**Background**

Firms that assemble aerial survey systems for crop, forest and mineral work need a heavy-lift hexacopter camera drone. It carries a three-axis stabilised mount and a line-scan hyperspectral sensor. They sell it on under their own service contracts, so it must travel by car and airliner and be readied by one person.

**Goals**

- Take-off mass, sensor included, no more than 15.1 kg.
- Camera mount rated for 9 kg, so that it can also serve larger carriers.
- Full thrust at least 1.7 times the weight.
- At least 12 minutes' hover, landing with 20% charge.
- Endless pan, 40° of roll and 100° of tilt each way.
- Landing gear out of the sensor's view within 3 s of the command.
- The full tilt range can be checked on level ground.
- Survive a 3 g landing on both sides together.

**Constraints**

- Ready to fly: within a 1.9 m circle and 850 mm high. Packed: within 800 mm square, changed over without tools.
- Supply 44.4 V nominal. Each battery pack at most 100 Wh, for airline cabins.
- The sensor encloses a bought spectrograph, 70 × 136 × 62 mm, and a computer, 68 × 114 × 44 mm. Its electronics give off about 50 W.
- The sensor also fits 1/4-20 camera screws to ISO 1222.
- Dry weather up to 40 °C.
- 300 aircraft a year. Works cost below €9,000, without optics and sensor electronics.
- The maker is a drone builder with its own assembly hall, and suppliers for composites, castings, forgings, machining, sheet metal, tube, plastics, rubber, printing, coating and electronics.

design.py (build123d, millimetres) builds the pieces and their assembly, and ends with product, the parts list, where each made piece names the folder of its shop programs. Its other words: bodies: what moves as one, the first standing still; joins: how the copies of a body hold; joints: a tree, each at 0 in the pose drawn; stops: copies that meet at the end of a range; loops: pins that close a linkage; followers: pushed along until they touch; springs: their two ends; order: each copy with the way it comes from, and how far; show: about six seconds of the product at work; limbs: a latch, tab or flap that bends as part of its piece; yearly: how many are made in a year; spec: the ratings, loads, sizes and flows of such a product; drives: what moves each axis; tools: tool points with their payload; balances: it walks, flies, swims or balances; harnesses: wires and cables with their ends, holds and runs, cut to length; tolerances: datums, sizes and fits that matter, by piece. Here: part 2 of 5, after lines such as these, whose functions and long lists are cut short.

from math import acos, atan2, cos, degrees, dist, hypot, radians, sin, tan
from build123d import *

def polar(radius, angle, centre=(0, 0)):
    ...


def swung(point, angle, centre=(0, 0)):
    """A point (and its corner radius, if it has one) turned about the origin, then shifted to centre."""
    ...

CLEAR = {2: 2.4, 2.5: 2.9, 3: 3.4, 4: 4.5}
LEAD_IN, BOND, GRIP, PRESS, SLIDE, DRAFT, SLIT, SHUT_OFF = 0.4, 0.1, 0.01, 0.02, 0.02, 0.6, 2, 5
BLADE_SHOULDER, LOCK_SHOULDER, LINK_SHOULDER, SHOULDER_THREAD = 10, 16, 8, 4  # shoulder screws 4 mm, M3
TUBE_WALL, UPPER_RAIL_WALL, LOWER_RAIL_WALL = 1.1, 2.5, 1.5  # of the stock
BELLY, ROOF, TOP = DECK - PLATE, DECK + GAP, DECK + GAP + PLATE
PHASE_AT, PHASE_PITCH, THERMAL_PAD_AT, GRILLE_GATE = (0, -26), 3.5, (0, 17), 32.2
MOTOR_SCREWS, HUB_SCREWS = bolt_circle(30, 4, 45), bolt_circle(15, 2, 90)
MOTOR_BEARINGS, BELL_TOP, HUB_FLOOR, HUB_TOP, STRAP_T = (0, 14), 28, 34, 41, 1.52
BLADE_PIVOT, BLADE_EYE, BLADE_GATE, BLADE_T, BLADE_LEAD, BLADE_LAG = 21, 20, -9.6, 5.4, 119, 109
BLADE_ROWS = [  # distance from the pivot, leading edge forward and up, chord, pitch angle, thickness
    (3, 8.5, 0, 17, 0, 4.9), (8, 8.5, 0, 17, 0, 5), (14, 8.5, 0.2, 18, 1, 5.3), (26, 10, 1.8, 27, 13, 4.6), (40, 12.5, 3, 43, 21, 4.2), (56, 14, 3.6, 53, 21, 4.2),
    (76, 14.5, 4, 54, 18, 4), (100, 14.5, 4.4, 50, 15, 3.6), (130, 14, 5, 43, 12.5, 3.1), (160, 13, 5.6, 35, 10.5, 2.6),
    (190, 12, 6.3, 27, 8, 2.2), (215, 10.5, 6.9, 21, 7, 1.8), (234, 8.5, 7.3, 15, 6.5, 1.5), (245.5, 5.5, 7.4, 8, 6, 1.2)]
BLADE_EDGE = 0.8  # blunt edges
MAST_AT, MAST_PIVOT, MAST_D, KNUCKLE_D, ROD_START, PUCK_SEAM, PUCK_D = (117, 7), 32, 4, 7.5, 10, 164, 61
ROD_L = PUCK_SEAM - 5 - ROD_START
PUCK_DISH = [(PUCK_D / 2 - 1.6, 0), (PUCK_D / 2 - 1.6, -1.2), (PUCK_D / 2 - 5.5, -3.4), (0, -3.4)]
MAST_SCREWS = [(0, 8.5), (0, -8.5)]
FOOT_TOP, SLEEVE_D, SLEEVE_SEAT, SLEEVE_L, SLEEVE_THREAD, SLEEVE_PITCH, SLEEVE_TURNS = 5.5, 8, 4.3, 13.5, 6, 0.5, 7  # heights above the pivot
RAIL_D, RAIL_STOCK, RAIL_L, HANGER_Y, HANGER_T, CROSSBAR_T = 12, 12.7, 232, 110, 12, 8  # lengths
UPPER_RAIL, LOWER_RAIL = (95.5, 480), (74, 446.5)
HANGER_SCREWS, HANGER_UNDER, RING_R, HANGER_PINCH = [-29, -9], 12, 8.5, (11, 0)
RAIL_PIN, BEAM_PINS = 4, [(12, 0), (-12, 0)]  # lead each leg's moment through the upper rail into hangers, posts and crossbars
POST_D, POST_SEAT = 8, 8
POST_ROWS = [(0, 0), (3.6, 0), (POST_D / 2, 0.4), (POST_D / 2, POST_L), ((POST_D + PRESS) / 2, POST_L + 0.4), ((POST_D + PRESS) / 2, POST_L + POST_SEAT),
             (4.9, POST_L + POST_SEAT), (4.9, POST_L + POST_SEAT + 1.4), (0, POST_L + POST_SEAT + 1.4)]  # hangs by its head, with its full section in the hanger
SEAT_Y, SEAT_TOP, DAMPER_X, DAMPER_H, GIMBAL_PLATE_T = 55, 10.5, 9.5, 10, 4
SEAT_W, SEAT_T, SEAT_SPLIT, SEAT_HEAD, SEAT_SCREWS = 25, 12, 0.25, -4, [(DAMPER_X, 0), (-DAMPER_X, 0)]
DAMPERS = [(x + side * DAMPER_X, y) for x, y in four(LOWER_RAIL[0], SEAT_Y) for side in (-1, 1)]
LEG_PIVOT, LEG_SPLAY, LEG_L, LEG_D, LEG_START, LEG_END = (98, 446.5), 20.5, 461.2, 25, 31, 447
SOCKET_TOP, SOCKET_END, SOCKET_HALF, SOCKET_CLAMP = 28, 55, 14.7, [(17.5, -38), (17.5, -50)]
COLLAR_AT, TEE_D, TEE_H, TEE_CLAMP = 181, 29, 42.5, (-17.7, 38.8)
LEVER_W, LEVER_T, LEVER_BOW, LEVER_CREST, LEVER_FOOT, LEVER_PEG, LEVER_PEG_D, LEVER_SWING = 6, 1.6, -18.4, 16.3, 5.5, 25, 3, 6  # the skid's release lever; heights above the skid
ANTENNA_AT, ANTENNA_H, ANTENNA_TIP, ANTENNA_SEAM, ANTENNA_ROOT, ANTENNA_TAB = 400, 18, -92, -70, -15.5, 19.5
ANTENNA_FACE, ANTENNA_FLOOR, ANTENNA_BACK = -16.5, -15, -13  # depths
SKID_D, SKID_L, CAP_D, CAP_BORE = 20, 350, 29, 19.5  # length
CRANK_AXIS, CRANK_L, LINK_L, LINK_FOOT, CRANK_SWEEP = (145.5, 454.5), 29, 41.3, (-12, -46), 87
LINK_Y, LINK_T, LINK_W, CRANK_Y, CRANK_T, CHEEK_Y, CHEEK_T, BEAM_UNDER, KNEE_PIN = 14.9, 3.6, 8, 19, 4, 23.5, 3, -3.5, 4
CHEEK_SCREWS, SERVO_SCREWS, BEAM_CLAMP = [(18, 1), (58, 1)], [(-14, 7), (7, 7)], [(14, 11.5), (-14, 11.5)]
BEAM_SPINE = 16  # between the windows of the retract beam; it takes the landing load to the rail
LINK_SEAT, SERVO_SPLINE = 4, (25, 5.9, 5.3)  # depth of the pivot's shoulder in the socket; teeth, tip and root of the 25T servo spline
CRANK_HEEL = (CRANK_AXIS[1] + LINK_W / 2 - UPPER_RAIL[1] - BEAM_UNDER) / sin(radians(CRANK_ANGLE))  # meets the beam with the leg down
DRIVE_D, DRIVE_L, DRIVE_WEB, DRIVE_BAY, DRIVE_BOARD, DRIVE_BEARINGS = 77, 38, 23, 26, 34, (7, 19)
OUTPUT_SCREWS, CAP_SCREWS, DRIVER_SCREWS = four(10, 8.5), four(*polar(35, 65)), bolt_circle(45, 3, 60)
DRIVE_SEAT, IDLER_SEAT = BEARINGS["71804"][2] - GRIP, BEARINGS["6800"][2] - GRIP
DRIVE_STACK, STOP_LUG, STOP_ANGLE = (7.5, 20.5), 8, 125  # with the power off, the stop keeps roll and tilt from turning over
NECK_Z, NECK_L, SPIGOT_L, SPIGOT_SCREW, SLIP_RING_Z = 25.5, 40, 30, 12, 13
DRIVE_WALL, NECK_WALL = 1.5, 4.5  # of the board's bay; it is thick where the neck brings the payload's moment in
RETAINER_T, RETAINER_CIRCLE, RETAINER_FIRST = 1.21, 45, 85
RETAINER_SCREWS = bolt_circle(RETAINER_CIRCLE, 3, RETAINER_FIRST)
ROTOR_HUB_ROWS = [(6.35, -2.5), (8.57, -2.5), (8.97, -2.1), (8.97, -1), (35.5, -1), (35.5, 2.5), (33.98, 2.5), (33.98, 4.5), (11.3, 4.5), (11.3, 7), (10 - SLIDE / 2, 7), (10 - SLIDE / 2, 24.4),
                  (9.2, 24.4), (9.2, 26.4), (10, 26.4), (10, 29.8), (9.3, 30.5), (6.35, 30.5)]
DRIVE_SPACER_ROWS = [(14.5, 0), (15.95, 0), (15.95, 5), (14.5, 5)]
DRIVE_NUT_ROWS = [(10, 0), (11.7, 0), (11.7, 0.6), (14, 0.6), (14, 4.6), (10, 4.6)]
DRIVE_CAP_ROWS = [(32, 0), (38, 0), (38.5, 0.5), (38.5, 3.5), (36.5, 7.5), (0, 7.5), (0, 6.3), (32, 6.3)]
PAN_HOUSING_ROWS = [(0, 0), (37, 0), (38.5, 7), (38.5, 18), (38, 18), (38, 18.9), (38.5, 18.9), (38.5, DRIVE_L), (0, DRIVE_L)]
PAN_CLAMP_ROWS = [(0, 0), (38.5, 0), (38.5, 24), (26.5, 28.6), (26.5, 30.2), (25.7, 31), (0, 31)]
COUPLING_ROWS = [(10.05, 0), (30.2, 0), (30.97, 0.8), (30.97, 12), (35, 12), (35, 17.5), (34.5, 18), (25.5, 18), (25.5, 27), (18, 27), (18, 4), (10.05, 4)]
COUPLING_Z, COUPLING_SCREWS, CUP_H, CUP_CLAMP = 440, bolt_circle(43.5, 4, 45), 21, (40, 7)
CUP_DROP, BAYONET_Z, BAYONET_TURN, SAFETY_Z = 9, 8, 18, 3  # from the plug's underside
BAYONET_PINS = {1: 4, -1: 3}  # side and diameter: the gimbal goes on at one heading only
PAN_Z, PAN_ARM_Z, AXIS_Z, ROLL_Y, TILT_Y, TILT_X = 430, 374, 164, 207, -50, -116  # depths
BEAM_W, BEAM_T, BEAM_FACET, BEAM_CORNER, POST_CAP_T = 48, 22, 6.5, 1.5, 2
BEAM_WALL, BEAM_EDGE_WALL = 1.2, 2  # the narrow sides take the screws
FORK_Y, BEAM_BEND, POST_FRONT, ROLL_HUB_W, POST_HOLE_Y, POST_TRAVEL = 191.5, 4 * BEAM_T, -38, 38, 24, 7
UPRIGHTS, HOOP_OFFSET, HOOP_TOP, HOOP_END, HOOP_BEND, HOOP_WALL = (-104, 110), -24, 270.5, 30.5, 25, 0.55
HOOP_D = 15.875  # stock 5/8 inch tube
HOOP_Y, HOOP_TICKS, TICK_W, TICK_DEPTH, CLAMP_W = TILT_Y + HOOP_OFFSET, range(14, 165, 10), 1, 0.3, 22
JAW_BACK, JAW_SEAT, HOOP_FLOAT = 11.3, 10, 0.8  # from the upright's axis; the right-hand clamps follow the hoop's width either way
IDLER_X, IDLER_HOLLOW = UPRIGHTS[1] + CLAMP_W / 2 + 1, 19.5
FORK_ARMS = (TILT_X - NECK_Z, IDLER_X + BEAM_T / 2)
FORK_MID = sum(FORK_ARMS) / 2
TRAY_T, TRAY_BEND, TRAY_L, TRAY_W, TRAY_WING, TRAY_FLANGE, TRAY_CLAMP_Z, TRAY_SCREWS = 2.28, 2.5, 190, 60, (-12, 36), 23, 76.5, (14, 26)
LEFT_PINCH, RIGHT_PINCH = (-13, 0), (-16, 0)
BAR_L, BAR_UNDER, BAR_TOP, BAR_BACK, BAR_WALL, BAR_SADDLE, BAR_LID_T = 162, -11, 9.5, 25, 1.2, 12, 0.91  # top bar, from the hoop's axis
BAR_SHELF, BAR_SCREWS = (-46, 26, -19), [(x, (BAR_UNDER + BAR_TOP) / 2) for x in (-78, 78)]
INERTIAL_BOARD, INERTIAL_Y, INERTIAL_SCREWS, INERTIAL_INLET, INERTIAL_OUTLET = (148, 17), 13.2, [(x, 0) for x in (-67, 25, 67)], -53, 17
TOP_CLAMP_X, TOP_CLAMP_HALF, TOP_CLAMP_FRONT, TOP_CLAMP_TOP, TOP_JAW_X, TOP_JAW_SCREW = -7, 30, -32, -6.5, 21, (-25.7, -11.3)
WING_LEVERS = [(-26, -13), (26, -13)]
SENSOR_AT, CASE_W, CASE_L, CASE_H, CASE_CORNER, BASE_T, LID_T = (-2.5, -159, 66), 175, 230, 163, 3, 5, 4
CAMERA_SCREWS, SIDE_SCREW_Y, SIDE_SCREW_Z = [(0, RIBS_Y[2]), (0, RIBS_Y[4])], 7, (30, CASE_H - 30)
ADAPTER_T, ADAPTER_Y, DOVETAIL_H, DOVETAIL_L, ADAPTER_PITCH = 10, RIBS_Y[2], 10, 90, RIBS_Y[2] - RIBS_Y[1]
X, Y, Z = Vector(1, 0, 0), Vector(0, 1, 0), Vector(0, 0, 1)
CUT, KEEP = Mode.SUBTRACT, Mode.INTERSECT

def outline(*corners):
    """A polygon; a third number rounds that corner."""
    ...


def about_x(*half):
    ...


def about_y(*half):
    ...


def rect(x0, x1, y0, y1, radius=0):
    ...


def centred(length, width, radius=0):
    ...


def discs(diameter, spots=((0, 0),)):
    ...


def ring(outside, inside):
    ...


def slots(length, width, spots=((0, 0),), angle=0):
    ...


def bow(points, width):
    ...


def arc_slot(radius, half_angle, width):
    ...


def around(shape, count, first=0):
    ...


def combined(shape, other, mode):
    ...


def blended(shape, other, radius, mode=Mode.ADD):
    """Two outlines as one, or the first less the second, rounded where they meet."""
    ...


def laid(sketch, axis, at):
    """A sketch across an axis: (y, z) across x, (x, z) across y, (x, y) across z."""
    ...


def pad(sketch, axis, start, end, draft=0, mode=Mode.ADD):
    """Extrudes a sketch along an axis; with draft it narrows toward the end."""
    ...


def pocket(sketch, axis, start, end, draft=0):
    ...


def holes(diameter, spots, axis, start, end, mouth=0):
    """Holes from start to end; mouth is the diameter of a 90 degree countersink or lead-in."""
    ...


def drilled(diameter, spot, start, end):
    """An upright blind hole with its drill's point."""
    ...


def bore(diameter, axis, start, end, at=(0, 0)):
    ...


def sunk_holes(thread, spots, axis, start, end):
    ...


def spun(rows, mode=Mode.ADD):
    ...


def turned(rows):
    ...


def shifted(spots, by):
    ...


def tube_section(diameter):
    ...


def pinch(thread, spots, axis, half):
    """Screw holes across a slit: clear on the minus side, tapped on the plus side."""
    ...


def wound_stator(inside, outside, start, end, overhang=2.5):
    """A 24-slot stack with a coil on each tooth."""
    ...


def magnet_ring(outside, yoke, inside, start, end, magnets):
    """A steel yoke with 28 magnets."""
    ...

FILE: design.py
def make_motor_magnets():
    return magnet_ring(65, 63, 60.4, 4, 22, (9, 19))


BLADE_PIVOTS = [(BLADE_PIVOT, 0), (-BLADE_PIVOT, 0)]


def hub_outline():
    return about_x((-28, 7, 6), (-12, 7, 6), (-5, 11.5, 4), (5, 11.5, 4), (12, 7, 6), (28, 7, 6))


def make_propeller_hub():
    with BuildPart() as hub:
        pad(hub_outline(), "z", BELL_TOP, HUB_TOP)
        for side in (-1, 1):
            pocket(rect(side * 5, side * 30, -12, 12), "z", HUB_TOP, HUB_FLOOR)
        holes(6.1, [(0, 0)], "z", BELL_TOP, HUB_TOP)
        holes(9, [(0, 0)], "z", BELL_TOP, BELL_TOP + 2.3)
        holes(CLEAR[3], HUB_SCREWS, "z", BELL_TOP, HUB_TOP)
        holes(3, BLADE_PIVOTS, "z", BELL_TOP, HUB_FLOOR)
        holes(4, BLADE_PIVOTS, "z", HUB_FLOOR, HUB_TOP + STRAP_T - BLADE_SHOULDER)  # the shoulders, not the threads, bear the blades' pull
    return hub.part


def make_propeller_strap():
    with BuildPart() as strap:
        pad(hub_outline(), "z", 0, STRAP_T)
        holes(CLEAR[3], HUB_SCREWS, "z", 0, STRAP_T)
        holes(4, BLADE_PIVOTS, "z", 0, STRAP_T)  # H7 on the pivots' shoulders: the strap takes half of the blades' pull
    return strap.part


def blade_skin(row, side, hand):
    """The upper (side 1) or lower (-1) line of a cambered section, from the leading to the trailing edge."""
    x, forward, up, chord, angle, thick = row
    camber, points = 0.035 * chord * min(angle / 6, 1), []
    for share in (0, 0.04, 0.12, 0.3, 0.5, 0.75, 1):
        fullness = sin(radians(180 * share**0.6))
        y, z = swung((-share * chord, 4 * camber * share * (1 - share) + side * (thick - BLADE_EDGE) * fullness / 2), angle, (forward, up))
        points.append(Vector(x, hand * y, z + side * BLADE_EDGE / 2))
    return Edge.make_spline(points, parameters=[0, 0.06, 0.14, 0.32, 0.51, 0.75, 1])


def blade_wing(hand):
    sections = []
    for row in BLADE_ROWS:
        upper, lower = blade_skin(row, 1, hand), blade_skin(row, -1, hand)
        sections.append(Wire([upper, Edge.make_line(upper @ 1, lower @ 1), lower, Edge.make_line(lower @ 0, upper @ 0)]))
    return Solid.make_loft(sections)


def blade(hand):
    with BuildPart() as piece:
        add(blade_wing(hand))
        spun([(0, -BLADE_T / 2), (BLADE_EYE / 2 - 0.1, -BLADE_T / 2), (BLADE_EYE / 2, 0), (BLADE_EYE / 2 - 0.1, BLADE_T / 2), (0, BLADE_T / 2)])
        pocket(about_x((-BLADE_EYE, BLADE_T), (BLADE_GATE + 0.1, BLADE_T), (BLADE_GATE, 0)), "y", -5, 5)  # flat for the gate
        holes(4.2, [(0, 0)], "z", -BLADE_T, BLADE_T)
    return piece.part


def make_blade_ccw():
    return blade(1)


def make_blade_cw():
    return blade(-1)  # for every other rotor


# ---------------------------------------------------------------- GNSS mast


def make_mast_foot():
    stop = KNUCKLE_D / 2 + 0.05
    with BuildPart() as foot:
        pad(about_y((12, 0), (12, 6, 2), (6, 6, 3.5), (6, MAST_PIVOT + FOOT_TOP, 2)), "x", -6, 6)
        for room in (rect(-2.55, 2.55, -9, stop), discs(2.5, [(x, stop - 0.85) for x in (-1.7, 1.7)])):
            pocket(room, "z", MAST_PIVOT + FOOT_TOP, MAST_PIVOT - stop)
        pocket(discs(SLEEVE_D + 0.1), "z", MAST_PIVOT + FOOT_TOP, MAST_PIVOT + SLEEVE_SEAT)  # seat of the locking sleeve
        pinch(3, [(0, MAST_PIVOT)], "x", 6)
        holes(2.5, MAST_SCREWS, "z", 0, 9)
    return foot.part


KNUCKLE_ROWS = [(0, -KNUCKLE_D / 2), (KNUCKLE_D / 2, -KNUCKLE_D / 2), (KNUCKLE_D / 2, 4), (2.65, 4), (2.65, 5.3), (SLEEVE_THREAD / 2, 5.3), (SLEEVE_THREAD / 2, 16.7), (2.7, 17), (0, 17)]


def make_mast_knuckle():
    with BuildPart() as knuckle:
        spun(KNUCKLE_ROWS)
        pocket(combined(rect(-5, 5, -5, 0), discs(KNUCKLE_D - 0.3), CUT), "x", -5, 5)
        pocket(rect(-5, 5, -5, 8.5), "x", 2.5, 5)
        pocket(rect(-5, 5, -5, 8.5), "x", -2.5, -5)
        holes(3.2, [(0, 0)], "x", -5, 5)
        drilled(MAST_D + BOND, (0, 0), 17, ROD_START)
    return knuckle.part


MAST_SLEEVE_ROWS = [(0, 0), (SLEEVE_D / 2 - 0.2, 0), (SLEEVE_D / 2, 0.2), (SLEEVE_D / 2, SLEEVE_L - 0.5), (SLEEVE_D / 2 - 0.5, SLEEVE_L), (0, SLEEVE_L)]


def make_mast_sleeve():
    """Screwed down the knuckle into the foot, it locks the mast upright."""
    with BuildPart() as lock:
        spun(MAST_SLEEVE_ROWS)
        holes(SLEEVE_THREAD, [(0, 0)], "z", 0, SLEEVE_L)
    return lock.part


def make_mast_rod():
    with BuildPart() as rod:
        pad(discs(MAST_D), "z", 0, ROD_L)
    return rod.part


def make_puck_base():
    edge = PUCK_D / 2
    with BuildPart() as base:
        spun([(0, -5), (2.05, -5), (2.17, -17), (3.1, -17), (3.3, -5), (edge - 5, -5, 6), (edge, -2), (edge, 0), *PUCK_DISH])
        holes(5, [(0, 7)], "z", -5, -3)  # lead
    return base.part


def make_puck_dome():
    edge = PUCK_D / 2
    return turned([(edge - 1.8, 0), (edge - 0.02, 0), (edge, 0.8), (edge - 0.1, 3.5, 2.3), (14, 8.3, 60), (0, 8.3), (0, 6.7), (13.8, 6.7, 58), (edge - 2.9, 2.5), (edge - 2.8, -0.9), (edge - 1.8, -0.9)])


def make_gnss_receiver():
    with BuildPart() as receiver:
        pad(ring(48, 40), "z", 0, 2)
        pad(discs(48), "z", 2, 3.6)
        pad(centred(25, 25, 2), "z", 3.6, 7.6)
    return receiver.part


# ---------------------------------------------------------------- Rails and damping frame


def rail_tube(wall, end_holes):
    pad(ring(RAIL_D, RAIL_STOCK - 2 * wall), "y", -RAIL_L / 2, RAIL_L / 2)
    holes(end_holes, [(0, HANGER_Y), (0, -HANGER_Y)], "z", -RAIL_D, RAIL_D)


def make_upper_rail():
    with BuildPart() as rail:
        rail_tube(UPPER_RAIL_WALL, RAIL_PIN)
        holes(RAIL_PIN, BEAM_PINS, "x", -RAIL_D, RAIL_D)
    return rail.part


def make_lower_rail():
    with BuildPart() as rail:
        rail_tube(LOWER_RAIL_WALL, CLEAR[3])
    return rail.part


def rail_plug(wall):
    stem = RAIL_STOCK / 2 - wall + 0.04
    return turned([(0, -3), (stem - 0.25, -3), (stem, -2.5), (stem, 0), (5.3, 0), (5.3, 2, 1.8), (0, 2)])


def make_rail_hanger(slit=True):
    top, half, post = BELLY - UPPER_RAIL[1], HANGER_T / 2, LOWER_RAIL[0] - UPPER_RAIL[0]
    with BuildPart() as hanger:
        pad(outline((-33.5, top), (-33.5, HANGER_UNDER, 2), (-4, HANGER_UNDER, 2), (-4, 0), (4, 0), (4, top)), "y", -half, half)
        pad(discs(2 * RING_R), "y", -half, half)
        pad(rect(0, 14, -4, 5, 1), "y", -half, half)
        bore(RAIL_D, "y", half, -half)
        if slit:
            pocket(rect(0, 15, -SLIT / 2, SLIT / 2), "y", -half, half)
        pinch(2.5, [HANGER_PINCH], "z", 5)
        holes(2.5, [(x, 0) for x in HANGER_SCREWS], "z", top, HANGER_UNDER)
        holes(POST_D, [(post, 0)], "z", top, HANGER_UNDER)
        holes(10, [(post, 0)], "z", top, HANGER_UNDER + POST_SEAT)
        drilled(RAIL_PIN - PRESS, (0, 0), -RING_R, 10.5)
        holes(2.2, [(-15, 17), (-2, 17)], "y", -half, half)
    return hanger.part


def make_rail_post():
    with BuildPart() as post:
        spun(POST_ROWS)
        holes(3, [(0, 0)], "z", 0, 12)
    return post.part


def make_crossbar():
    x, half = LOWER_RAIL[0], CROSSBAR_T / 2
    with BuildPart() as bar:
        pad(about_y((x - 10, 6.5, 2), (x - 6, RING_R), (x + RING_R, RING_R, 4.5), (x + RING_R, -RING_R, 5.5), (x - RING_R, -RING_R, 5), (x - RING_R, -1, 2)), "y", -half, half)
        for side in (-1, 1):
            bore(RAIL_D, "y", half, -half, (side * x, 0))
        holes(CLEAR[3], [(x, 0), (-x, 0)], "z", -RING_R, RING_R)
    return bar.part


def make_damper_seat():
    with BuildPart() as seat:
        pad(about_y((18, SEAT_TOP), (18, 5.5, 1), (SEAT_W / 2, 5.5, 3.3), (SEAT_W / 2, SEAT_SPLIT)), "y", -SEAT_T / 2, SEAT_T / 2)
        pocket(discs(RAIL_D), "y", -SEAT_T, SEAT_T)
        holes(3, SEAT_SCREWS, "z", SEAT_TOP, 0)  # a damper from above, a cap screw from below
    return seat.part


def make_seat_cap():
    with BuildPart() as cap:
        pad(about_y((SEAT_W / 2, -SEAT_SPLIT), (SEAT_W / 2, -6.5, 3), (0, -10.7, 20)), "y", -SEAT_T / 2, SEAT_T / 2)
        pocket(discs(RAIL_D), "y", -SEAT_T, SEAT_T)
        pocket(slots(12.5, 6.5, [(side * (DAMPER_X + 3), 0) for side in (-1, 1)]), "z", SEAT_HEAD, -RAIL_D)  # the screws' heads lie sunk
        holes(CLEAR[3], SEAT_SCREWS, "z", 0, SEAT_HEAD)
    return cap.part


def make_damper():
    """Silicone bobbin with an M3 stud below and an M3 socket above."""
    return turned([(0, -5), (1.5, -5), (1.5, 0), (6, 0), (6, 2), (4, DAMPER_H / 2, 3), (6, DAMPER_H - 2), (6, DAMPER_H), (1.5, DAMPER_H), (1.5, 5), (0, 5)])


def make_gimbal_plate():
    with BuildPart() as plate:
        pad(about_y((35, -42, 12), (55, -65, 5), (91, -65, 6), (91, -45, 6), (55, -28, 12), (55, 28, 12), (91, 45, 6), (91, 65, 6), (55, 65, 5), (35, 42, 12)), "z", 0, GIMBAL_PLATE_T)
        pocket(discs(30), "z", 0, GIMBAL_PLATE_T)
        holes(CLEAR[3], DAMPERS + COUPLING_SCREWS, "z", 0, GIMBAL_PLATE_T)
    return plate.part


# ---------------------------------------------------------------- Legs

PIVOT_ON_BEAM = (LEG_PIVOT[0] - UPPER_RAIL[0], LEG_PIVOT[1] - UPPER_RAIL[1])
CRANK_ON_BEAM = (CRANK_AXIS[0] - UPPER_RAIL[0], CRANK_AXIS[1] - UPPER_RAIL[1])


def make_retract_beam(slit=True):
    x, z = PIVOT_ON_BEAM
    with BuildPart() as beam:
        pad(outline((-RING_R, -RING_R, 4), (10, -RING_R, 2), (13, BEAM_UNDER, 5), (63, BEAM_UNDER, 1), (63, 5.5, 1), (4.5, 5.5, 3.3), (4.5, 15, 1), (-4.5, 15, 1), (-4.5, 8, 3.3), (-RING_R, 4, 4)), "y", -CHEEK_Y, CHEEK_Y)
        pad(outline((-6, -6), (x - 4.6, z - 5, 4), (x + 4.2, z - 5, 4), (9.5, -6)), "y", -9, 9)  # hanger of the leg
        bore(RAIL_D, "y", CHEEK_Y, -CHEEK_Y)
        bore(4, "y", 9, -9, PIVOT_ON_BEAM)
        for side in (-1, 1):
            pocket(rect(11.5, 54, side * BEAM_SPINE / 2, side * 18.5, 5), "z", 5.5, -RING_R)
        holes(RAIL_PIN - PRESS, BEAM_PINS, "x", -RING_R, 24)
        if slit:
            pocket(rect(-SLIT / 2, SLIT / 2, -CHEEK_Y, CHEEK_Y), "z", 15, 0)
        pinch(2.5, BEAM_CLAMP, "x", 4.5)
        for side in (-1, 1):
            holes(2.5, CHEEK_SCREWS, "y", side * CHEEK_Y, side * (CHEEK_Y - 8))
            pocket(outline((-3.4, -11, 2.5), (7.4, -11, 2.5), (x + 3.3, z + 4.5, 2.5), (x - 3.5, z + 4.5, 2.5)), "y", side * 9, side * 8)  # recess in the hanger
    return beam.part


def make_retract_cheek():
    x, z = CRANK_ON_BEAM
    with BuildPart() as cheek:
        pad(outline((11, 5.5, 1), (11, -7, 3), (x + 1, z - 9, 7), (65, -11, 6), (65, 5.5, 2)), "y", -CHEEK_T / 2, CHEEK_T / 2)
        for side in (-1, 1):
            pocket(outline((14, -3.5, 1.7), (32, -14, 3), (58, -14, 3), (62, -9, 3), (62, -3.5, 1.7)), "y", side * CHEEK_T / 2, side * 0.7)
        holes(6.1, [CRANK_ON_BEAM], "y", -2, 2)
        holes(CLEAR[2.5], CHEEK_SCREWS, "y", -2, 2)
        holes(2.5, shifted(SERVO_SCREWS, CRANK_ON_BEAM), "y", -2, 2)
    return cheek.part


def servo_spline():
    teeth, tip, root = SERVO_SPLINE
    return outline(*[polar((root if k % 2 else tip) / 2, 180 * k / teeth) for k in range(2 * teeth)])


def crank_arm(eye):
    with BuildPart() as crank:
        pad(slots(CRANK_HEEL + CRANK_L + LINK_W, LINK_W, [((CRANK_L - CRANK_HEEL) / 2, 0)]), "y", -CRANK_T / 2, CRANK_T / 2)
        pad(discs(13), "y", -CRANK_T / 2, CRANK_T / 2)
        pocket(eye, "y", -CRANK_T, CRANK_T)
        holes(KNEE_PIN - PRESS, [(CRANK_L, 0)], "y", -CRANK_T, CRANK_T)
    return crank.part


def make_retract_crank():
    return crank_arm(servo_spline())


def make_idler_crank():
    return crank_arm(discs(6 - PRESS))


def make_retract_link():
    with BuildPart() as link:
        pad(slots(LINK_L + LINK_W, LINK_W, [(LINK_L / 2, 0)]), "y", -LINK_T / 2, LINK_T / 2)
        for side in (-1, 1):
            pocket(slots(LINK_L - 10, 4, [(LINK_L / 2, 0)]), "y", side * LINK_T / 2, side * 1)
        holes(KNEE_PIN + 0.1, [(0, 0), (LINK_L, 0)], "y", -LINK_T, LINK_T)
    return link.part


SERVO_L = 32


def make_servo_case():
    with BuildPart() as case:
        pad(rect(-30, 10, -10.5, 10.5, 1.5), "z", 0, -SERVO_L)
        pad(rect(-37.5, 15.5, -10.5, 10.5, 1), "z", -6, -9)
        holes(6.2, [(0, 0)], "z", 0, -6)
        holes(2.7, SERVO_SCREWS + [(x, -y) for x, y in SERVO_SCREWS], "z", 0, -SERVO_L)
    return case.part


def make_servo_shaft():
    with BuildPart() as shaft:
        pad(discs(6), "z", -6, 3.5)
        pad(servo_spline(), "z", 3.5, 7.5)
    return shaft.part


def make_leg_socket(slit=True):
    half = SOCKET_HALF
    with BuildPart() as socket:
        pad(about_x((LINK_FOOT[0] - 4.5, half, 1.5), (half, half, 9.5), (half, 4.5), (21, 4.5, 1)), "z", -SOCKET_TOP, -SOCKET_END)
        pad(outline((-9, -SOCKET_TOP), (5, -SOCKET_TOP), (5, 5, 4.8), (-5, 5, 4.8), (-9, -12, 10)), "y", -half, half)
        pocket(rect(-10, 10, -9.2, 9.2), "z", 6, -SOCKET_TOP)
        bore(LEG_D + 0.05, "z", -SOCKET_END, -LEG_START)
        pocket(discs(16), "z", -SOCKET_TOP, -LEG_START)  # antenna lead
        if slit:
            pocket(rect(-SLIT / 2, SLIT / 2, -SOCKET_END, -SOCKET_TOP), "x", 22, LEG_D / 2 - 1)
        pinch(2.5, SOCKET_CLAMP, "y", 4.5)
        bore(4, "y", half, -half)
        holes(3, [LINK_FOOT], "y", -half, half)
        for side in (-1, 1):
            holes(4, [LINK_FOOT], "y", side * half, side * (half - LINK_SEAT))  # the pivots' shoulders, not their threads, bear the links
    return socket.part


LEG_PIN_ROWS = [(0, 1.2), (2.7, 1.2), (3.1, 0.8), (3.1, 0), (1.98, 0), (1.98, -29.5), (1.6, -29.5), (1.6, -30.2), (1.98, -30.2), (1.98, -31.3), (1.58, -31.7), (0, -31.7)]


def make_leg_pin():
    return turned(LEG_PIN_ROWS)


def make_leg_tube():
    with BuildPart() as tube:
        pad(tube_section(LEG_D), "z", -LEG_START, -LEG_END)
        holes(7, [(0, -ANTENNA_AT)], "y", -LEG_D, 0)
        holes(LEVER_PEG_D + 0.8, [(0, LEVER_PEG - LEG_L)], "x", -LEG_D, 0)  # for the release lever's peg
    return tube.part


def make_leg_collar(slit=True):
    with BuildPart() as collar:
        pad(discs(29), "z", -3, 3)
        pad(slots(12, 6, [(-15, 0)]), "y", -4, 4)
        pad(slots(12, 6, [(14, 0)]), "y", -1.5, 1.5)
        pocket(discs(LEG_D + 0.05), "z", -3, 3)
        if slit:
            pocket(rect(-22, 0, -SLIT / 2, SLIT / 2), "z", -3, 3)
        pinch(2.5, [(-18, 0)], "y", 4)
        holes(2.2, [(17.3, 0)], "y", -2, 2)
    return collar.part


def antenna_room():
    """The dipole's bed, and the way of its feed to the leg."""
    with BuildPart() as room:
        pad(rect(ANTENNA_SEAM + 2, ANTENNA_ROOT - 2.5, 2 - ANTENNA_H / 2, ANTENNA_H / 2 - 2, 1), "y", ANTENNA_BACK, ANTENNA_FLOOR, SHUT_OFF)
        pad(rect(ANTENNA_ROOT - 4, 0, -1.5, 1.5), "y", ANTENNA_BACK, ANTENNA_FLOOR, SHUT_OFF)
        pad(slots(8.6, 4.6, angle=90), "y", ANTENNA_BACK, ANTENNA_FACE - 2, SHUT_OFF)
    return room.part


def make_antenna_blade():
    half = ANTENNA_H / 2
    with BuildPart() as blade_:
        pad(outline((ANTENNA_TIP, -half, 2.5), (ANTENNA_TAB, -half, 1), (ANTENNA_TAB, half, 1), (ANTENNA_TIP, half, 2.5)), "y", ANTENNA_BACK, ANTENNA_FACE, 1)
        pocket(outline((8, ANTENNA_FACE), (14, ANTENNA_FACE + 1.8), (ANTENNA_TAB, ANTENNA_FACE + 1.8), (ANTENNA_TAB, ANTENNA_FACE)), "z", -half, half)  # slope down to the tab
        pocket(rect(ANTENNA_TIP, ANTENNA_SEAM, -half, half), "y", ANTENNA_FACE, ANTENNA_FACE + 0.7)  # step of the tip
        pocket(Pos(ANTENNA_ROOT, ANTENNA_FACE) * about_y((1, 0), (0.8, 1.2)), "z", -half, half)  # groove at the blade's root
        pad(slots(36, 4, [(-16.5, 0)]), "y", ANTENNA_FLOOR, ANTENNA_FACE - 1.8, 1)  # bulge over the feed
        fillet(blade_.edges().group_by(Axis.Y)[0], 1.6)
        pad(rect(ANTENNA_ROOT, -ANTENNA_ROOT, -half, half), "y", ANTENNA_BACK, -3, 1)  # saddle
        pocket(discs(LEG_D + BOND), "z", -half, half)
        pocket(centred(LEG_D + 2, ANTENNA_H - 8, 1), "y", -3, ANTENNA_BACK, 1)  # cored between its two seats
        pocket(rect(ANTENNA_ROOT - 1, 0, -1.7, 1.7), "y", -3, ANTENNA_BACK, 1)
        add(antenna_room(), mode=CUT)
    return blade_.part


def make_antenna_cover():
    half = ANTENNA_H / 2
    with BuildPart() as cover:
        pad(rect(ANTENNA_SEAM, ANTENNA_ROOT - 0.1, -half, half), "y", 0, 1.2, 1)
        pad(rect(ANTENNA_SEAM + 2.2, ANTENNA_ROOT - 2.7, 2.2 - half, half - 2.2, 1), "y", 0, -0.4)  # locates it in the bed
    return cover.part


def tee_socket(reach=0):
    with BuildPart() as socket:
        pad(discs(LEG_D + BOND), "z", LEG_L - LEG_END, TEE_H + reach)
        pad(discs(21), "z", LEG_L - LEG_END, 0, 1)
    return socket.part


def tee_moulding():
    x, z = TEE_CLAMP
    with BuildPart() as ear:
        pad(Pos(0, z) * centred(10, 7.2), "x", -12, x - 3.6, 1)
        fillet(ear.edges().group_by(Axis.X)[0].filter_by(Axis.Y), 3.2)
    with BuildPart() as tee:
        spun([(0, -4), (11, -4), (TEE_D / 2, 10, 10), (TEE_D / 2, TEE_H), (0, TEE_H)])
        for end in (-26, 26):
            pad(discs(26), "y", 0, end, 1)
        fillet(tee.edges().filter_by(GeomType.BSPLINE), 2)  # where the two sockets meet
        add(ear)
        pad(about_y((23, 11), (23, 12.4), (14, 19.5)), "x", -1.2, 1.2)  # gussets
        for level in (21, 31):
            pocket(Pos(0, level) * about_x((13.7, 1.5), (15, 2.8)), "y", -10, 10)  # grip notches
        holes(SKID_D + BOND, [(0, 0)], "y", -26, 26)
        add(tee_socket(), mode=CUT)
        pocket(rect(-1, 1, LEVER_PEG + 4, TEE_H + 1), "x", -22, -10, DRAFT)
    return tee.part


def make_skid_tee():
    with BuildPart() as tee:
        add(tee_moulding())
        holes(CLEAR[2.5], [TEE_CLAMP], "y", -6, 6)
        holes(LEVER_PEG_D + 1, [(0, LEVER_PEG)], "x", -TEE_D, 0)
        holes(LEVER_PEG_D + BOND, [(0, LEVER_FOOT)], "x", -TEE_D, 0)
    return tee.part


def make_release_lever():
    """A sprung bow. Its foot is bonded into the tee, and its peg snaps into the leg until the bow is lifted."""
    curve = [(-14.1, LEVER_FOOT - 2), (LEVER_BOW, LEVER_CREST), (-15.4, LEVER_PEG + 2)]
    with BuildPart() as lever:
        pad(discs(LEVER_PEG_D, [(0, LEVER_FOOT)]), "x", LEVER_BOW, -9.6)
        pad(discs(LEVER_PEG_D, [(0, LEVER_PEG)]), "x", LEVER_BOW, 1.4 - LEG_D / 2)
        pocket(Pos(-3, 0) * bow(curve, 5), "y", -LEVER_W, LEVER_W)  # both end in the bow
        pad(bow(curve, LEVER_T), "y", -LEVER_W / 2, LEVER_W / 2)
        pocket(Pos(-LEG_D / 2, LEVER_PEG + LEVER_PEG_D / 2) * outline((-0.3, 0.1), (2, 0.1), (2, -2.2)), "y", -LEVER_W, LEVER_W)  # lead-in for the leg's end
    return lever.part


def make_skid():
    with BuildPart() as skid:
        pad(tube_section(SKID_D), "y", -SKID_L / 2, SKID_L / 2)
    return skid.part


def make_skid_cap():
    return turned([(0, 4), (11, 4), (11.5, 5), (CAP_D / 2, 5, 2.5), (CAP_D / 2, -24, 2), (CAP_BORE / 2, -24), (CAP_BORE / 2, 0), (0, 0)])


# ---------------------------------------------------------------- Gimbal drives


def bayonet_slot(side, pin):
    """The way of one pin: up from the plug's underside, then round to its stop."""
    entry, way, half = -30 * sin(radians(BAYONET_TURN)), pin / 2 + 0.75, pin / 2 + 0.05
    corners = [(entry - way, -2), (entry - way, BAYONET_Z + half, 1.5), (half, BAYONET_Z + half, 1.5), (half, BAYONET_Z - half, 1.5), (entry + way, BAYONET_Z - half, 1), (entry + way, -2)]
    return outline(*[(side * x, *rest) for x, *rest in corners])


def make_coupling_plug():
    with BuildPart() as plug:
        spun(COUPLING_ROWS)
        holes(3, COUPLING_SCREWS, "z", 27, 17.5)
        for middle, half_angle in ((8, 47), (148, 10), (218, 17)):
            pocket(Rot(0, 0, middle) * arc_slot(24.4, half_angle, 9.8), "z", 0, 15)  # pockets between the slots
        for side, pin in BAYONET_PINS.items():
            pocket(bayonet_slot(side, pin), "y", side * 32, side * 26)
        holes(CLEAR[3], [(0, SAFETY_Z)], "x", -32, -26)
        add(Solid.make_cone(CLEAR[3] / 2, 0, 1, Plane((-26, 0, SAFETY_Z), z_dir=X)), mode=CUT)  # drill point
    return plug.part


def output_seat(axis, face, end, way=12, screws=OUTPUT_SCREWS):
    """The pilot recess, cable way and screw holes that meet a rotor hub."""
    inward = 1 if end > face else -1
    bore(18, axis, face, face + 2 * inward)
    holes(13, [(0, 0)], axis, face, face + way * inward)
    holes(CLEAR[3], screws, axis, face, end)


def make_coupling_cup():
    with BuildPart() as cup:
        pad(discs(70), "z", 0, CUP_H)
        pad(rect(30, 45, -7, 7, 1), "z", 0, 14)
        bore(62, "z", CUP_H, 5)
        pocket(ring(60, 33), "z", 5, 2.5)
        output_seat("z", 0, 5)
        pocket(slots(32, 3.4, [(33, 0)]), "z", 0, CUP_H)
        pinch(4, [CUP_CLAMP], "y", 7)
        for side, pin in BAYONET_PINS.items():
            holes(pin - PRESS, [(0, CUP_DROP + BAYONET_Z)], "y", side * 36, side * 30)
        holes(3, [(0, CUP_DROP + SAFETY_Z)], "x", -36, -30)  # the safety screw keeps the bayonet from turning back
    return cup.part


def beam_section(gap=0, corner=BEAM_CORNER, relief=0):
    """The eight-sided outside of post and fork, thickness first, with a gap all round and more relief on the facets."""
    t, w, facet = BEAM_T / 2 + gap, BEAM_W / 2 + gap, BEAM_FACET + 2 * gap - (gap + relief) / cos(radians(45))
    return about_y((t - facet, -w, corner), (t, facet - w, corner), (t, w - facet, corner), (t - facet, w, corner))


def beam_hollow(gap=0):
    t, w = BEAM_T / 2 - BEAM_WALL - gap, BEAM_W / 2 - BEAM_EDGE_WALL - gap
    return about_y((t - 5, -w, 0.5), (t, 5 - w, 0.5), (t, w - 5, 0.5), (t - 5, w, 0.5))


def spigot_hollow():
    return centred(16.6, 34.6, 6.5)

def drive_bay(wall=DRIVE_WALL):
    """The room for the driver board, between the lugs of the cap's screws."""
    lugs = Sketch([Pos(x, y) * Rot(0, 0, degrees(atan2(y, x))) * discs(6).face() for x, y in CAP_SCREWS])
    return blended(discs(DRIVE_D - 2 * wall), lugs, 3.3, CUT)


def drive_inside(bay):
    """Motor room, bearing tube and electronics bay of a drive housing."""
    pocket(ring(72, 37.96), "z", 0, DRIVE_STACK[1])
    pocket(ring(72, 41), "z", DRIVE_STACK[1], DRIVE_WEB)
    pocket(discs(40), "z", 0, 6)
    pocket(discs(29), "z", 6, DRIVE_BEARINGS[0])
    pocket(bay, "z", DRIVE_L, DRIVE_BAY)
    pad(discs(6, DRIVER_SCREWS), "z", DRIVE_BAY, DRIVE_BOARD)
    bore(DRIVE_SEAT, "z", DRIVE_BAY, DRIVE_BEARINGS[0])
    pocket(slots(14, 7, [PHASE_AT]), "z", DRIVE_BAY, DRIVE_WEB)  # phase leads
    holes(2.5, DRIVER_SCREWS, "z", DRIVE_BOARD, DRIVE_BOARD - 8)
    holes(2.5, CAP_SCREWS, "z", DRIVE_L, DRIVE_L - 9)
    holes(2.5, RETAINER_SCREWS, "z", DRIVE_BAY, DRIVE_WEB)


def spigot(height, floor):
    """What post or fork is bonded and screwed to; it is hollow down to floor."""
    place = Pos(0, height) * Rot(0, 0, 90)
    pad(place * beam_hollow(BOND), "x", NECK_L, NECK_L + SPIGOT_L)
    pocket(place * spigot_hollow(), "x", NECK_L + SPIGOT_L, floor)
    holes(3, [(NECK_L + SPIGOT_SCREW, height)], "y", -BEAM_W, BEAM_W)


def make_drive_housing():
    far_side = combined(drive_bay(), rect(-DRIVE_D, CAP_SCREWS[0][0], -DRIVE_D, DRIVE_D), KEEP)
    with BuildPart() as housing:
        spun([(0, 0), (DRIVE_D / 2 - 1.3, 0), (DRIVE_D / 2 - 0.5, 0.8), (DRIVE_D / 2 - 0.5, 3.5), (DRIVE_D / 2, 3.5), (DRIVE_D / 2, DRIVE_L), (0, DRIVE_L)])  # with a band at its open end
        pad(blended(discs(DRIVE_D), rect(0, NECK_L, -BEAM_W / 2, BEAM_W / 2), 6.5), "z", NECK_Z - BEAM_T / 2, NECK_Z + BEAM_T / 2)  # neck
        spigot(NECK_Z, NECK_L)
        drive_inside(combined(drive_bay(NECK_WALL), far_side, Mode.ADD))
        holes(7, [(0, DRIVE_BAY + 4)], "x", NECK_L + SPIGOT_L, 30)  # cable way
        pad(arc_slot(17.4, STOP_LUG, 2.9), "z", 6, 2)  # stop lug
    return housing.part


def make_pan_housing():
    with BuildPart() as housing:
        spun(PAN_HOUSING_ROWS)
        drive_inside(drive_bay())
    return housing.part


PAN_ARM_IN_CLAMP = PAN_Z - DRIVE_L - PAN_ARM_Z
PAN_CLAMP_BAY = PAN_ARM_IN_CLAMP - BEAM_T / 2 + BEAM_FACET


def make_pan_clamp():
    with BuildPart() as clamp:
        spun(PAN_CLAMP_ROWS)
        pocket(discs(64), "z", 0, PAN_CLAMP_BAY)  # down to the flats that guide the post
        pocket(Pos(0, PAN_ARM_IN_CLAMP) * Rot(0, 0, 90) * beam_section(BOND, 4.1, 0.7), "x", -40, 40)
        holes(CLEAR[2.5], CAP_SCREWS, "z", 0, 14)
        holes(5.3, CAP_SCREWS, "z", 14, 31)
        holes(4, [(0, PAN_ARM_IN_CLAMP)], "y", -40, 40)
    return clamp.part


def make_rotor_hub():
    with BuildPart() as hub:
        spun(ROTOR_HUB_ROWS)
        pocket(arc_slot(18.1, STOP_ANGLE + STOP_LUG - 2.5, 5), "z", 4.5, 1.5)  # way of the stop lug
        pocket(ring(65, 44), "z", 4.5, 0.5)
        holes(3, OUTPUT_SCREWS, "z", -1, 4.5)
    return hub.part


def make_drive_spacer():
    return turned(DRIVE_SPACER_ROWS)


def make_bearing_retainer():
    """Holds both outer rings and their spacer against the housing's lip."""
    with BuildPart() as retainer:
        pad(discs(36), "z", 0, RETAINER_T)
        pad(around(slots(16, 7, [(RETAINER_CIRCLE / 2 - 4.5, 0)]), 3, RETAINER_FIRST), "z", 0, RETAINER_T)
        pocket(discs(29.5), "z", 0, RETAINER_T)
        holes(CLEAR[2.5], RETAINER_SCREWS, "z", 0, RETAINER_T)
    return retainer.part


def make_drive_nut():
    with BuildPart() as nut:
        spun(DRIVE_NUT_ROWS)
        pad(centred(26, 30), "z", 0, 5, mode=KEEP)
    return nut.part


def make_drive_cap():
    with BuildPart() as cap:
        spun(DRIVE_CAP_ROWS)
        pocket(drive_bay(), "z", 0, 3.3)
        holes(CLEAR[2.5], CAP_SCREWS, "z", 0, 4)
        for x, y in CAP_SCREWS:
            pocket(slots(12, 5, [(x * 1.1, y * 1.1)], degrees(atan2(y, x))), "z", 4, 8)
    return cap.part


DRIVER_D, DRIVER_HOLE, DRIVER_FLAT = 62, 13, 21


def make_driver_board():
    with BuildPart() as board:
        pad(ring(DRIVER_D, DRIVER_HOLE), "z", 0, 1.6)
        pad(rect(-40, DRIVER_FLAT, PHASE_AT[1] - 1, 40), "z", 0, 1.6, mode=KEEP)  # flats that the loom and the phase leads pass
        holes(2.7, DRIVER_SCREWS, "z", 0, 1.6)
    return board.part


def make_drive_stator():
    return wound_stator(38, 63, *DRIVE_STACK, 2)


def make_drive_magnets():
    return magnet_ring(71, 68, 63.6, 2.5, 21, DRIVE_STACK)


# ---------------------------------------------------------------- Post, fork and cage


def elbow(first, second, bend):
    """A seamless beam that runs along x, bends and goes on along y."""
    section = combined(beam_section(), beam_hollow(), CUT)
    with BuildPart() as beam:
        pad(section, "x", 0, first - bend)
        revolve(laid(section, "x", first - bend), Axis((first - bend, bend, 0), Z), 90)
        pad(Pos(first, 0) * section, "y", bend, second)
    return beam.part


FORK_RUN = (FORK_ARMS[1] - FORK_MID - ROLL_HUB_W / 2, FORK_Y - TILT_Y - NECK_L, BEAM_BEND)
POST_RUN = (ROLL_Y + NECK_Z - POST_FRONT, PAN_ARM_Z - AXIS_Z - NECK_L, BEAM_BEND)
FORK_SCREWS, POST_SCREWS = [(SPIGOT_SCREW, 0), (FORK_RUN[0], FORK_RUN[1] - SPIGOT_SCREW)], [(POST_RUN[0], POST_RUN[1] - SPIGOT_SCREW)]


def make_fork_arm():
    with BuildPart() as arm:
        add(elbow(*FORK_RUN))
        holes(3.2, FORK_SCREWS, "z", -BEAM_W, BEAM_W)
    return arm.part


def make_gimbal_post():
    with BuildPart() as post:
        add(elbow(*POST_RUN))
        holes(3.2, POST_SCREWS, "z", -BEAM_W, BEAM_W)
        holes(16, [(POST_HOLE_Y - POST_FRONT, 0)], "y", -BEAM_T, 0)  # cable way
        pocket(slots(2 * POST_TRAVEL + 4, 5, [(-POST_FRONT, 0)]), "z", -BEAM_W, 0)  # the stop screw keeps the post from sliding out of its clamp
    return post.part


def make_post_cap():
    with BuildPart() as cap:
        pad(beam_section(), "z", 0, -POST_CAP_T)
        chamfer(cap.edges().group_by(Axis.Z)[0], 1.2)
        pad(beam_hollow(BOND), "z", 0, 4)
        pocket(spigot_hollow(), "z", 4, 0)
    return cap.part


ROLL_FACE, ROLL_HEAD, ROLL_SCREWS = ROLL_Y - 1 - FORK_Y, 9.5, [(y, x) for x, y in OUTPUT_SCREWS]


def make_roll_hub():
    left, right, t, w = FORK_MID - ROLL_HUB_W / 2, FORK_MID + ROLL_HUB_W / 2, BEAM_T / 2, BEAM_W / 2
    with BuildPart() as hub:
        pad(about_x((-t, w - BEAM_FACET, BEAM_CORNER), (BEAM_FACET - t, w, BEAM_CORNER), (ROLL_FACE - BEAM_FACET, w, BEAM_CORNER), (ROLL_FACE, w - BEAM_FACET, BEAM_CORNER)), "x", left, right)
        pad(beam_hollow(BOND), "x", left - SPIGOT_L, right + SPIGOT_L)
        pocket(spigot_hollow(), "x", left - SPIGOT_L, right + SPIGOT_L)
        output_seat("y", ROLL_FACE, 0, ROLL_FACE, ROLL_SCREWS)
        holes(6.5, ROLL_SCREWS, "y", -t, ROLL_HEAD)
        holes(3, [(left - SPIGOT_SCREW, 0), (right + SPIGOT_SCREW, 0)], "z", -BEAM_W, BEAM_W)
    return hub.part


def make_idler_housing():
    with BuildPart() as housing:
        spun([(0, 0), (20.5, 0), (22.5, 2), (22.5, BEAM_T - 4), (18.5, BEAM_T), (0, BEAM_T)])
        pad(Pos(0, BEAM_T / 2) * about_y((20.5, -BEAM_T / 2), (22.5, 2 - BEAM_T / 2), (22.5, BEAM_T / 2 - 4), (18.5, BEAM_T / 2)), "x", 0, NECK_L)
        spigot(BEAM_T / 2, IDLER_HOLLOW)
        pocket(discs(35), "z", 0, 12)
        pocket(ring(35, 22), "z", 12, BEAM_T - 2)
        bore(IDLER_SEAT, "z", 12, 17)
        pocket(discs(16), "z", 17, 19)
    return housing.part


IDLER_AXLE_ROWS = [(0, -2.5), (8.57, -2.5), (8.97, -2.1), (8.97, -1), (16.5, -1), (16.5, 4.5), (6.2, 4.5), (6.2, 12 - HOOP_FLOAT), (4.99, 12 - HOOP_FLOAT),
                   (4.99, 17.6), (4.6, 18), (0, 18)]  # slides in its bearing, which is the floating one


def make_idler_axle():
    with BuildPart() as axle:
        spun(IDLER_AXLE_ROWS)
        holes(3, OUTPUT_SCREWS, "z", -1, 4.5)
    return axle.part


def make_tilt_clamp():
    half, front = CLAMP_W / 2, HOOP_OFFSET - 19
    with BuildPart() as clamp:
        pad(outline((-half, 14), (-half, front, 9.5), (half, front, 9.5), (half, 14)), "z", -12.5, 12.5)
        bore(16, "z", 12.5, -12.5, (0, HOOP_OFFSET))
        pocket(Pos(0, HOOP_OFFSET) * about_y((8, 0), (8, -JAW_BACK - 0.7, 2.5)), "z", 12.5, -12.5)  # room of the jaw
        output_seat("x", -half, half, 19)
        holes(6, OUTPUT_SCREWS, "x", half, 0)
        holes(8, [(2, 0)], "y", 14, 0)  # cable way
        holes(4, [(0, 0)], "y", front, HOOP_OFFSET)
    return clamp.part


def make_clamp_jaw():
    """The screw on the clamp's face squeezes the upright between this half shell and the clamp's own."""
    with BuildPart() as jaw:
        pad(about_y((7.9, -4), (7.9, -JAW_BACK, 2.5)), "z", -12, 12)
        pocket(discs(HOOP_D), "z", -12, 12)
        holes(4.2, [(0, 0)], "y", -JAW_BACK, -JAW_SEAT)  # the screw's tip keeps it captive
    return jaw.part


def make_hoop():
    half, height = (UPRIGHTS[1] - UPRIGHTS[0]) / 2, HOOP_TOP - HOOP_END
    with BuildPart() as hoop:
        with BuildLine(Plane.XZ):
            FilletPolyline((-half, 0), (-half, height), (half, height), (half, 0), radius=HOOP_BEND)
        sweep(Pos(-half, 0) * ring(HOOP_D, HOOP_D - 2 * HOOP_WALL))
        for z in HOOP_TICKS:
            pocket(rect(-120, 120, z - TICK_W / 2, z + TICK_W / 2), "y", -HOOP_D, TICK_DEPTH - HOOP_D / 2)  # balance scale
    return hoop.part


TRAY_HALF = CASE_W / 2 + 0.2 + TRAY_T


def make_tray_clamp_left(slit=True):
    reach = SENSOR_AT[0] - TRAY_HALF - UPRIGHTS[0]
    with BuildPart() as clamp:
        pad(outline((reach, 31), (2, 31), (2, 10, 4), (-10, 10, 7), (-10, -10, 5), (-4.5, -10), (-4.5, -16, 1), (4.5, -16, 1), (4.5, -10), (reach, -10, 3)), "z", -7.5, 7.5)
        bore(15.9, "z", 7.5, -7.5)
        if slit:
            pocket(rect(-SLIT / 2, SLIT / 2, -17, 0), "z", -7.5, 7.5)
        pinch(2.5, [LEFT_PINCH], "x", 4.5)
        holes(2.5, [(y, 0) for y in TRAY_SCREWS], "x", reach, 1)
    return clamp.part


def make_tray_clamp_right(slit=True):
    reach = SENSOR_AT[0] + TRAY_HALF - UPRIGHTS[1]
    with BuildPart() as clamp:
        pad(outline((reach, 31), (reach + 9.5, 31), (reach + 9.5, 10, 4), (10.8, 10, 7), (10.8, -10, 7), (-8, -10, 4), (-10.5, -5, 1.6), (reach + 1, -5, 1), (reach + 1, 0), (reach, 0)), "z", -7.5, 7.5)
        pocket(slots(15.9 + 2 * HOOP_FLOAT, 15.9), "z", 7.5, -7.5)
        if slit:
            pocket(rect(reach, 0, -SLIT / 2, SLIT / 2), "z", -7.5, 7.5)
        pinch(3, [RIGHT_PINCH], "y", 10)
        holes(2.5, [(y, 0) for y in TRAY_SCREWS], "x", reach, reach + 10.5)
    return clamp.part


TRAY_HOLES = [(x, SENSOR_AT[1] + y - HOOP_Y) for x, y in CAMERA_SCREWS]
TRAY_MIDDLE = TILT_Y + 12 - HOOP_Y


def make_payload_tray():
    with BuildPart() as tray:
        pad(about_y((TRAY_HALF, -TRAY_T, TRAY_BEND + TRAY_T), (TRAY_HALF, TRAY_FLANGE), (TRAY_HALF - TRAY_T, TRAY_FLANGE), (TRAY_HALF - TRAY_T, 0, TRAY_BEND)), "y", *TRAY_WING)
        pad(Pos(0, TRAY_MIDDLE) * centred(TRAY_W, TRAY_L, 8), "z", -TRAY_T, 0)
        pocket(slots(30, 6.8, TRAY_HOLES, 90), "z", -TRAY_T, 0)  # for 1/4-20 camera screws, ISO 1222
        for near, far in ((-51, -31), (92, 123)):
            pocket(rect(-22, 22, near, far, 5), "z", -TRAY_T, 0)  # windows
        for side in (-1, 1):
            sunk_holes(2.5, [(y, TRAY_CLAMP_Z - SENSOR_AT[2] + BASE_T) for y in TRAY_SCREWS], "x", side * (TRAY_HALF - TRAY_T), side * TRAY_HALF)
    return tray.part


DOVETAIL = [(20.5, 0), (20.5, 3), (16, 4.5), (18.6, 8), (17.2, DOVETAIL_H)]
CLAMP_CEILING = SENSOR_AT[2] + CASE_H + LID_T + ADAPTER_T + DOVETAIL_H + 0.1 - HOOP_TOP


def make_top_bar():
    """Bonded behind the hoop's top. It houses the inertial board, and the top clamp slides under its shelf."""
    half, front, middle = BAR_L / 2, (HOOP_D + BOND) / 2, (BAR_UNDER + BAR_TOP) / 2
    left, right, edge = BAR_SHELF
    with BuildPart() as bar:
        pad(rect(-half, half, BAR_UNDER, BAR_TOP, 1.5), "y", 0, BAR_BACK)
        pocket(rect(BAR_SADDLE - half, half - BAR_SADDLE, BAR_UNDER, BAR_TOP), "y", 0, front)
        pocket(discs(2 * front), "x", -half, half)
        pad(rect(left, right, BAR_UNDER, -front), "y", edge, front)
        pocket(slots(11.4, CLEAR[3], shifted(WING_LEVERS, (TOP_CLAMP_X - sum(UPRIGHTS) / 2, 0))), "z", BAR_UNDER, -front)
        pocket(Pos(0, middle) * centred(INERTIAL_BOARD[0] + 2, BAR_TOP - BAR_UNDER - 2 * BAR_WALL, 2.5), "y", BAR_BACK, front + BAR_WALL)
        pad(discs(5.5, shifted(INERTIAL_SCREWS, (0, middle))), "y", front, INERTIAL_Y)
        holes(2.5, shifted(INERTIAL_SCREWS, (0, middle)), "y", INERTIAL_Y, front)
        holes(2.5, BAR_SCREWS, "y", BAR_BACK, BAR_BACK - 7)
    return bar.part


def make_top_bar_lid():
    middle = (BAR_UNDER + BAR_TOP) / 2
    with BuildPart() as lid:
        pad(centred(BAR_L, BAR_TOP - BAR_UNDER, 1.5), "z", 0, BAR_LID_T)
        pocket(Pos(INERTIAL_INLET, 0) * centred(20, 9, 1.5), "z", 0, BAR_LID_T)  # JST XH 6
        pocket(Pos(INERTIAL_OUTLET, 0) * centred(8, 13, 1.5), "z", 0, BAR_LID_T)  # XT30
        holes(CLEAR[2.5], shifted(BAR_SCREWS, (0, -middle)), "z", 0, BAR_LID_T)
    return lid.part


def make_inertial_board():
    with BuildPart() as board:
        pad(centred(*INERTIAL_BOARD, 2), "z", 0, 1.6)
        holes(2.7, INERTIAL_SCREWS, "z", 0, 1.6)
    return board.part


def dovetail_flank(play=0):
    """The lower and the upper end of a jaw's face."""
    (x0, z0), (x1, z1) = DOVETAIL[2:4]
    return [(x0 + play + (x1 - x0) * (DOVETAIL_H + 0.1 - drop - z0) / (z1 - z0), CLAMP_CEILING - drop) for drop in (5, 0)]


def make_top_clamp():
    (lip, corner), half, step, stop = dovetail_flank(0.15), TOP_CLAMP_HALF, BAR_SHELF[2] - 0.2, WING_LEVERS[0][0]
    with BuildPart() as clamp:
        pad(about_y((half, TOP_CLAMP_TOP, 1), (half, lip[1], 2), lip, (*corner, 1.6)), "y", TOP_CLAMP_FRONT, -7)
        pocket(rect(-half, half, BAR_UNDER, 0), "y", step, 0)  # lies under the top bar's shelf
        pocket(outline((TOP_JAW_X, 0), (TOP_JAW_X, CLAMP_CEILING), (0, CLAMP_CEILING), (0, lip[1]), (half, lip[1]), (half, 0)), "y", TOP_CLAMP_FRONT, step)  # room of the jaw
        holes(3, WING_LEVERS, "z", BAR_UNDER, lip[1])
        holes(3, [TOP_JAW_SCREW], "x", TOP_JAW_X, TOP_JAW_X - 10)
        pocket(slots(9, 4.8, [(stop, CLAMP_CEILING + 2)], 90), "y", TOP_CLAMP_FRONT, TOP_CLAMP_FRONT + 1)
        holes(2, [(stop, CLAMP_CEILING)], "y", TOP_CLAMP_FRONT + 1, TOP_CLAMP_FRONT + 8)
    return clamp.part


def make_dovetail_jaw():
    """The side screw rocks it about its heel against the dovetail."""
    (lip, corner), free = dovetail_flank(), TOP_JAW_X + 0.5
    with BuildPart() as jaw:
        pad(outline(lip, (TOP_CLAMP_HALF, lip[1], 2), (TOP_CLAMP_HALF, TOP_CLAMP_TOP, 1), (TOP_JAW_X, TOP_CLAMP_TOP), (TOP_JAW_X, TOP_CLAMP_TOP - 1.5), (free, TOP_CLAMP_TOP - 3, 3.3),
                    (free, CLAMP_CEILING - 2, 1.7), (lip[0] + 0.6 * (corner[0] - lip[0]), CLAMP_CEILING - 2)), "y", TOP_CLAMP_FRONT, BAR_SHELF[2] - 0.3)
        holes(CLEAR[3], [TOP_JAW_SCREW], "x", TOP_JAW_X, TOP_CLAMP_HALF)
    return jaw.part


def make_wing_lever():
    with BuildPart() as lever:
        spun([(0, 12.5), (3.3, 12.5, 0.8), (3.3, 3.4), (3.8, 2.9), (3.8, 0), *shank(3, 10)])
        pad(rect(0, 17, 5.5, 12, 1.5), "y", -1.3, 1.3)
    return lever.part
